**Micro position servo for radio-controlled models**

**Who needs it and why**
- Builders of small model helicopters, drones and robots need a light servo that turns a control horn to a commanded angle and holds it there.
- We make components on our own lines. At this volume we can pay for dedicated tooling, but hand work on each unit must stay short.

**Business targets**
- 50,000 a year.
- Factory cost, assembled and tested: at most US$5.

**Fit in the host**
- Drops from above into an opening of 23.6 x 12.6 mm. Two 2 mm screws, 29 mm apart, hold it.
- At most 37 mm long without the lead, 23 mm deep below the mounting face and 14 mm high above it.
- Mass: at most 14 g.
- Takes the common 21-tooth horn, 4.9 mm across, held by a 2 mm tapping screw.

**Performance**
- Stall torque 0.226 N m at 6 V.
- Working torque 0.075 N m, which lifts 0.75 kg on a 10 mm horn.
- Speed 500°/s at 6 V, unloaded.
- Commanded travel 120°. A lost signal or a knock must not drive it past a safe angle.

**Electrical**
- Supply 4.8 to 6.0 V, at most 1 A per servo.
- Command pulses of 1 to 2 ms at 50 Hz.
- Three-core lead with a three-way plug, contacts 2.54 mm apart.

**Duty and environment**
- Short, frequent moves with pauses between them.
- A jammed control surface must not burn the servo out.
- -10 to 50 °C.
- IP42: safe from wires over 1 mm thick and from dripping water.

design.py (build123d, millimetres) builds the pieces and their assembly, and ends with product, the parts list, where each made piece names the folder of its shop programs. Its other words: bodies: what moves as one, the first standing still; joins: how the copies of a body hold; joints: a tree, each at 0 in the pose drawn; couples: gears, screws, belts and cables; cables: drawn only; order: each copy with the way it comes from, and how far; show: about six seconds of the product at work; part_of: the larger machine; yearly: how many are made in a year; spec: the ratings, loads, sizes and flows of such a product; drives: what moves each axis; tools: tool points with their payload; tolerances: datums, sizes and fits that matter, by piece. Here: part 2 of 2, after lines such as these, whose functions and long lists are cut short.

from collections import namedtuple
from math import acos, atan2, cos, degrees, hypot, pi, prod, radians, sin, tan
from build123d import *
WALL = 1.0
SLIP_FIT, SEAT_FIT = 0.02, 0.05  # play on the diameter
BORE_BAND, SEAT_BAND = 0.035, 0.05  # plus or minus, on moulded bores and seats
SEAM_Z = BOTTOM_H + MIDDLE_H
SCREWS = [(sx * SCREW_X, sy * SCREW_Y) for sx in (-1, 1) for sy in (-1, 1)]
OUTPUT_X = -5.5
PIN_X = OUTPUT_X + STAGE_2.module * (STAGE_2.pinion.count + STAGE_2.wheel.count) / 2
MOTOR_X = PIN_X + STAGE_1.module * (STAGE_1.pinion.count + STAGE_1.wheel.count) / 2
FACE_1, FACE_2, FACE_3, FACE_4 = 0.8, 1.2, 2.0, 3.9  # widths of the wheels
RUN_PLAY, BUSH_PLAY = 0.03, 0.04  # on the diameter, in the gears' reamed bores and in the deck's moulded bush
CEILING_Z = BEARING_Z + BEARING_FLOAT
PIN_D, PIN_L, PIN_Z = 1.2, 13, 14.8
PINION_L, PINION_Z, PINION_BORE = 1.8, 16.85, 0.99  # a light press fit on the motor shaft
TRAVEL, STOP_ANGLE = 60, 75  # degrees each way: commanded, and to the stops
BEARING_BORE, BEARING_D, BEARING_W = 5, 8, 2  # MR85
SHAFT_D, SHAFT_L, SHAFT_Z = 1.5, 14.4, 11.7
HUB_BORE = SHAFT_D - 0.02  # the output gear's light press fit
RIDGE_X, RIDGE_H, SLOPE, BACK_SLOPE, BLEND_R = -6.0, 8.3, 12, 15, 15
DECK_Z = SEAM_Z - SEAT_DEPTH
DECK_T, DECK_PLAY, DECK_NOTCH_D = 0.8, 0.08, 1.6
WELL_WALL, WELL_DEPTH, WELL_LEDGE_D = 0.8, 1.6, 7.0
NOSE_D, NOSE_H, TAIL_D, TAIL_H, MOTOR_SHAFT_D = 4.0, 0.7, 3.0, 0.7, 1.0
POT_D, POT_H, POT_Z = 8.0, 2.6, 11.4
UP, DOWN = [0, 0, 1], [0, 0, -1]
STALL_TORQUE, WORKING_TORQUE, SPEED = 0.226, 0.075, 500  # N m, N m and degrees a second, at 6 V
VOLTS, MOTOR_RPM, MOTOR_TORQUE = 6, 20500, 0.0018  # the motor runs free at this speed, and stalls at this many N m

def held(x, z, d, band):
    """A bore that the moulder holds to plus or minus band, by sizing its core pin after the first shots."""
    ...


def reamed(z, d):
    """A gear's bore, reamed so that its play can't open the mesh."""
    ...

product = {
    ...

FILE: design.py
    "order": [
        {"put": ["Middle case-1"]},
        {"group": "drive", "steps": [
            {"put": ["Gear deck-1"]},
            {"put": ["Motor-1", "Motor rotor-1"], "from": DOWN, "travel": 10},
            {"put": ["Motor pinion-1"], "from": UP, "travel": 5},  # with the shaft's other end on an anvil
            {"put": ["Potentiometer-1", "Potentiometer rotor-1"], "from": DOWN, "travel": 15},
            {"put": ["Potentiometer shaft-1"], "from": UP, "travel": 10}]},
        {"put": ["@drive"], "from": UP, "travel": 20},
        {"group": "board", "steps": [
            {"put": ["Control board-1"]},
            {"put": ["Insulating pad-1"], "from": UP, "travel": 5},
            {"put": ["Plug-1"], "from": [0, 1, 0], "travel": 10}]},  # the lead is soldered on while its pads are in the open
        {"put": ["@board"], "from": DOWN, "travel": 10},  # onto two tags and three pins, all soldered from below
        {"put": ["Gear pin-1"], "from": UP, "travel": 5},
        {"put": ["First gear-1"], "from": UP, "travel": 15},
        {"put": ["Second gear-1"], "from": UP, "travel": 15},
        {"put": ["Third gear-1"], "from": UP, "travel": 15},
        {"group": "output", "steps": [
            {"put": ["Output gear-1"]},
            {"put": ["Bearing inner ring-1", "Bearing outer ring-1"], "from": UP, "travel": 10}]},
        {"put": ["@output"], "from": UP, "travel": 10},
        {"put": ["Top cover-1"], "from": UP, "travel": 20},
        {"put": ["Bottom cover-1"], "from": DOWN, "travel": 10},
        {"put": [f"Case screw-{k + 1}" for k in range(len(SCREWS))], "from": DOWN, "travel": 25},
        {"put": ["Label-1"], "from": [sin(radians(SLOPE)), 0, cos(radians(SLOPE))], "travel": 10},
    ],
    "show": [
        {"move": {"output": TRAVEL}, "seconds": 1.2},
        {"move": {"output": -TRAVEL}, "seconds": 2.2},
        {"move": {"output": TRAVEL / 2}, "seconds": 1.6},
        {"move": {"output": 0}, "seconds": 1},
    ],
    "tolerances": {
        "Top cover": {"features": [held(OUTPUT_X, CEILING_Z - SEAM_Z + BEARING_W / 2, BEARING_D + SEAT_FIT, SEAT_BAND), held(PIN_X, CEILING_Z - SEAM_Z + PIN_D, PIN_D + SLIP_FIT, BORE_BAND)]},
        "Gear deck": {"features": [held(OUTPUT_X, POT_Z + POT_H - WELL_DEPTH / 2 - DECK_Z, POT_D + SEAT_FIT, SEAT_BAND), held(OUTPUT_X, -WALL, SHAFT_D + BUSH_PLAY, BORE_BAND),
                                   held(PIN_X, 0, PIN_D + SLIP_FIT, BORE_BAND), held(MOTOR_X, DECK_T / 2, NOSE_D + SEAT_FIT, SEAT_BAND)]},
        "Motor pinion": {"features": [{"at": [0, 0, PINION_L / 2], "d": PINION_BORE, "size": [0, 0.006]}]},
        "First gear": {"features": [reamed(FACE_1, PIN_D + RUN_PLAY)]},
        "Second gear": {"features": [reamed(FACE_2, SHAFT_D + RUN_PLAY)]},
        "Third gear": {"features": [reamed(FACE_3, PIN_D + RUN_PLAY)]},
        "Output gear": {"features": [held(0, WALL, HUB_BORE, BORE_BAND)]},
    },
    "spec": {"grams": 12, "volts": VOLTS, "ip": 42, "celsius": [-10, 50], "loads": [{"joint": "output", "newton_metres": STALL_TORQUE}]},
}
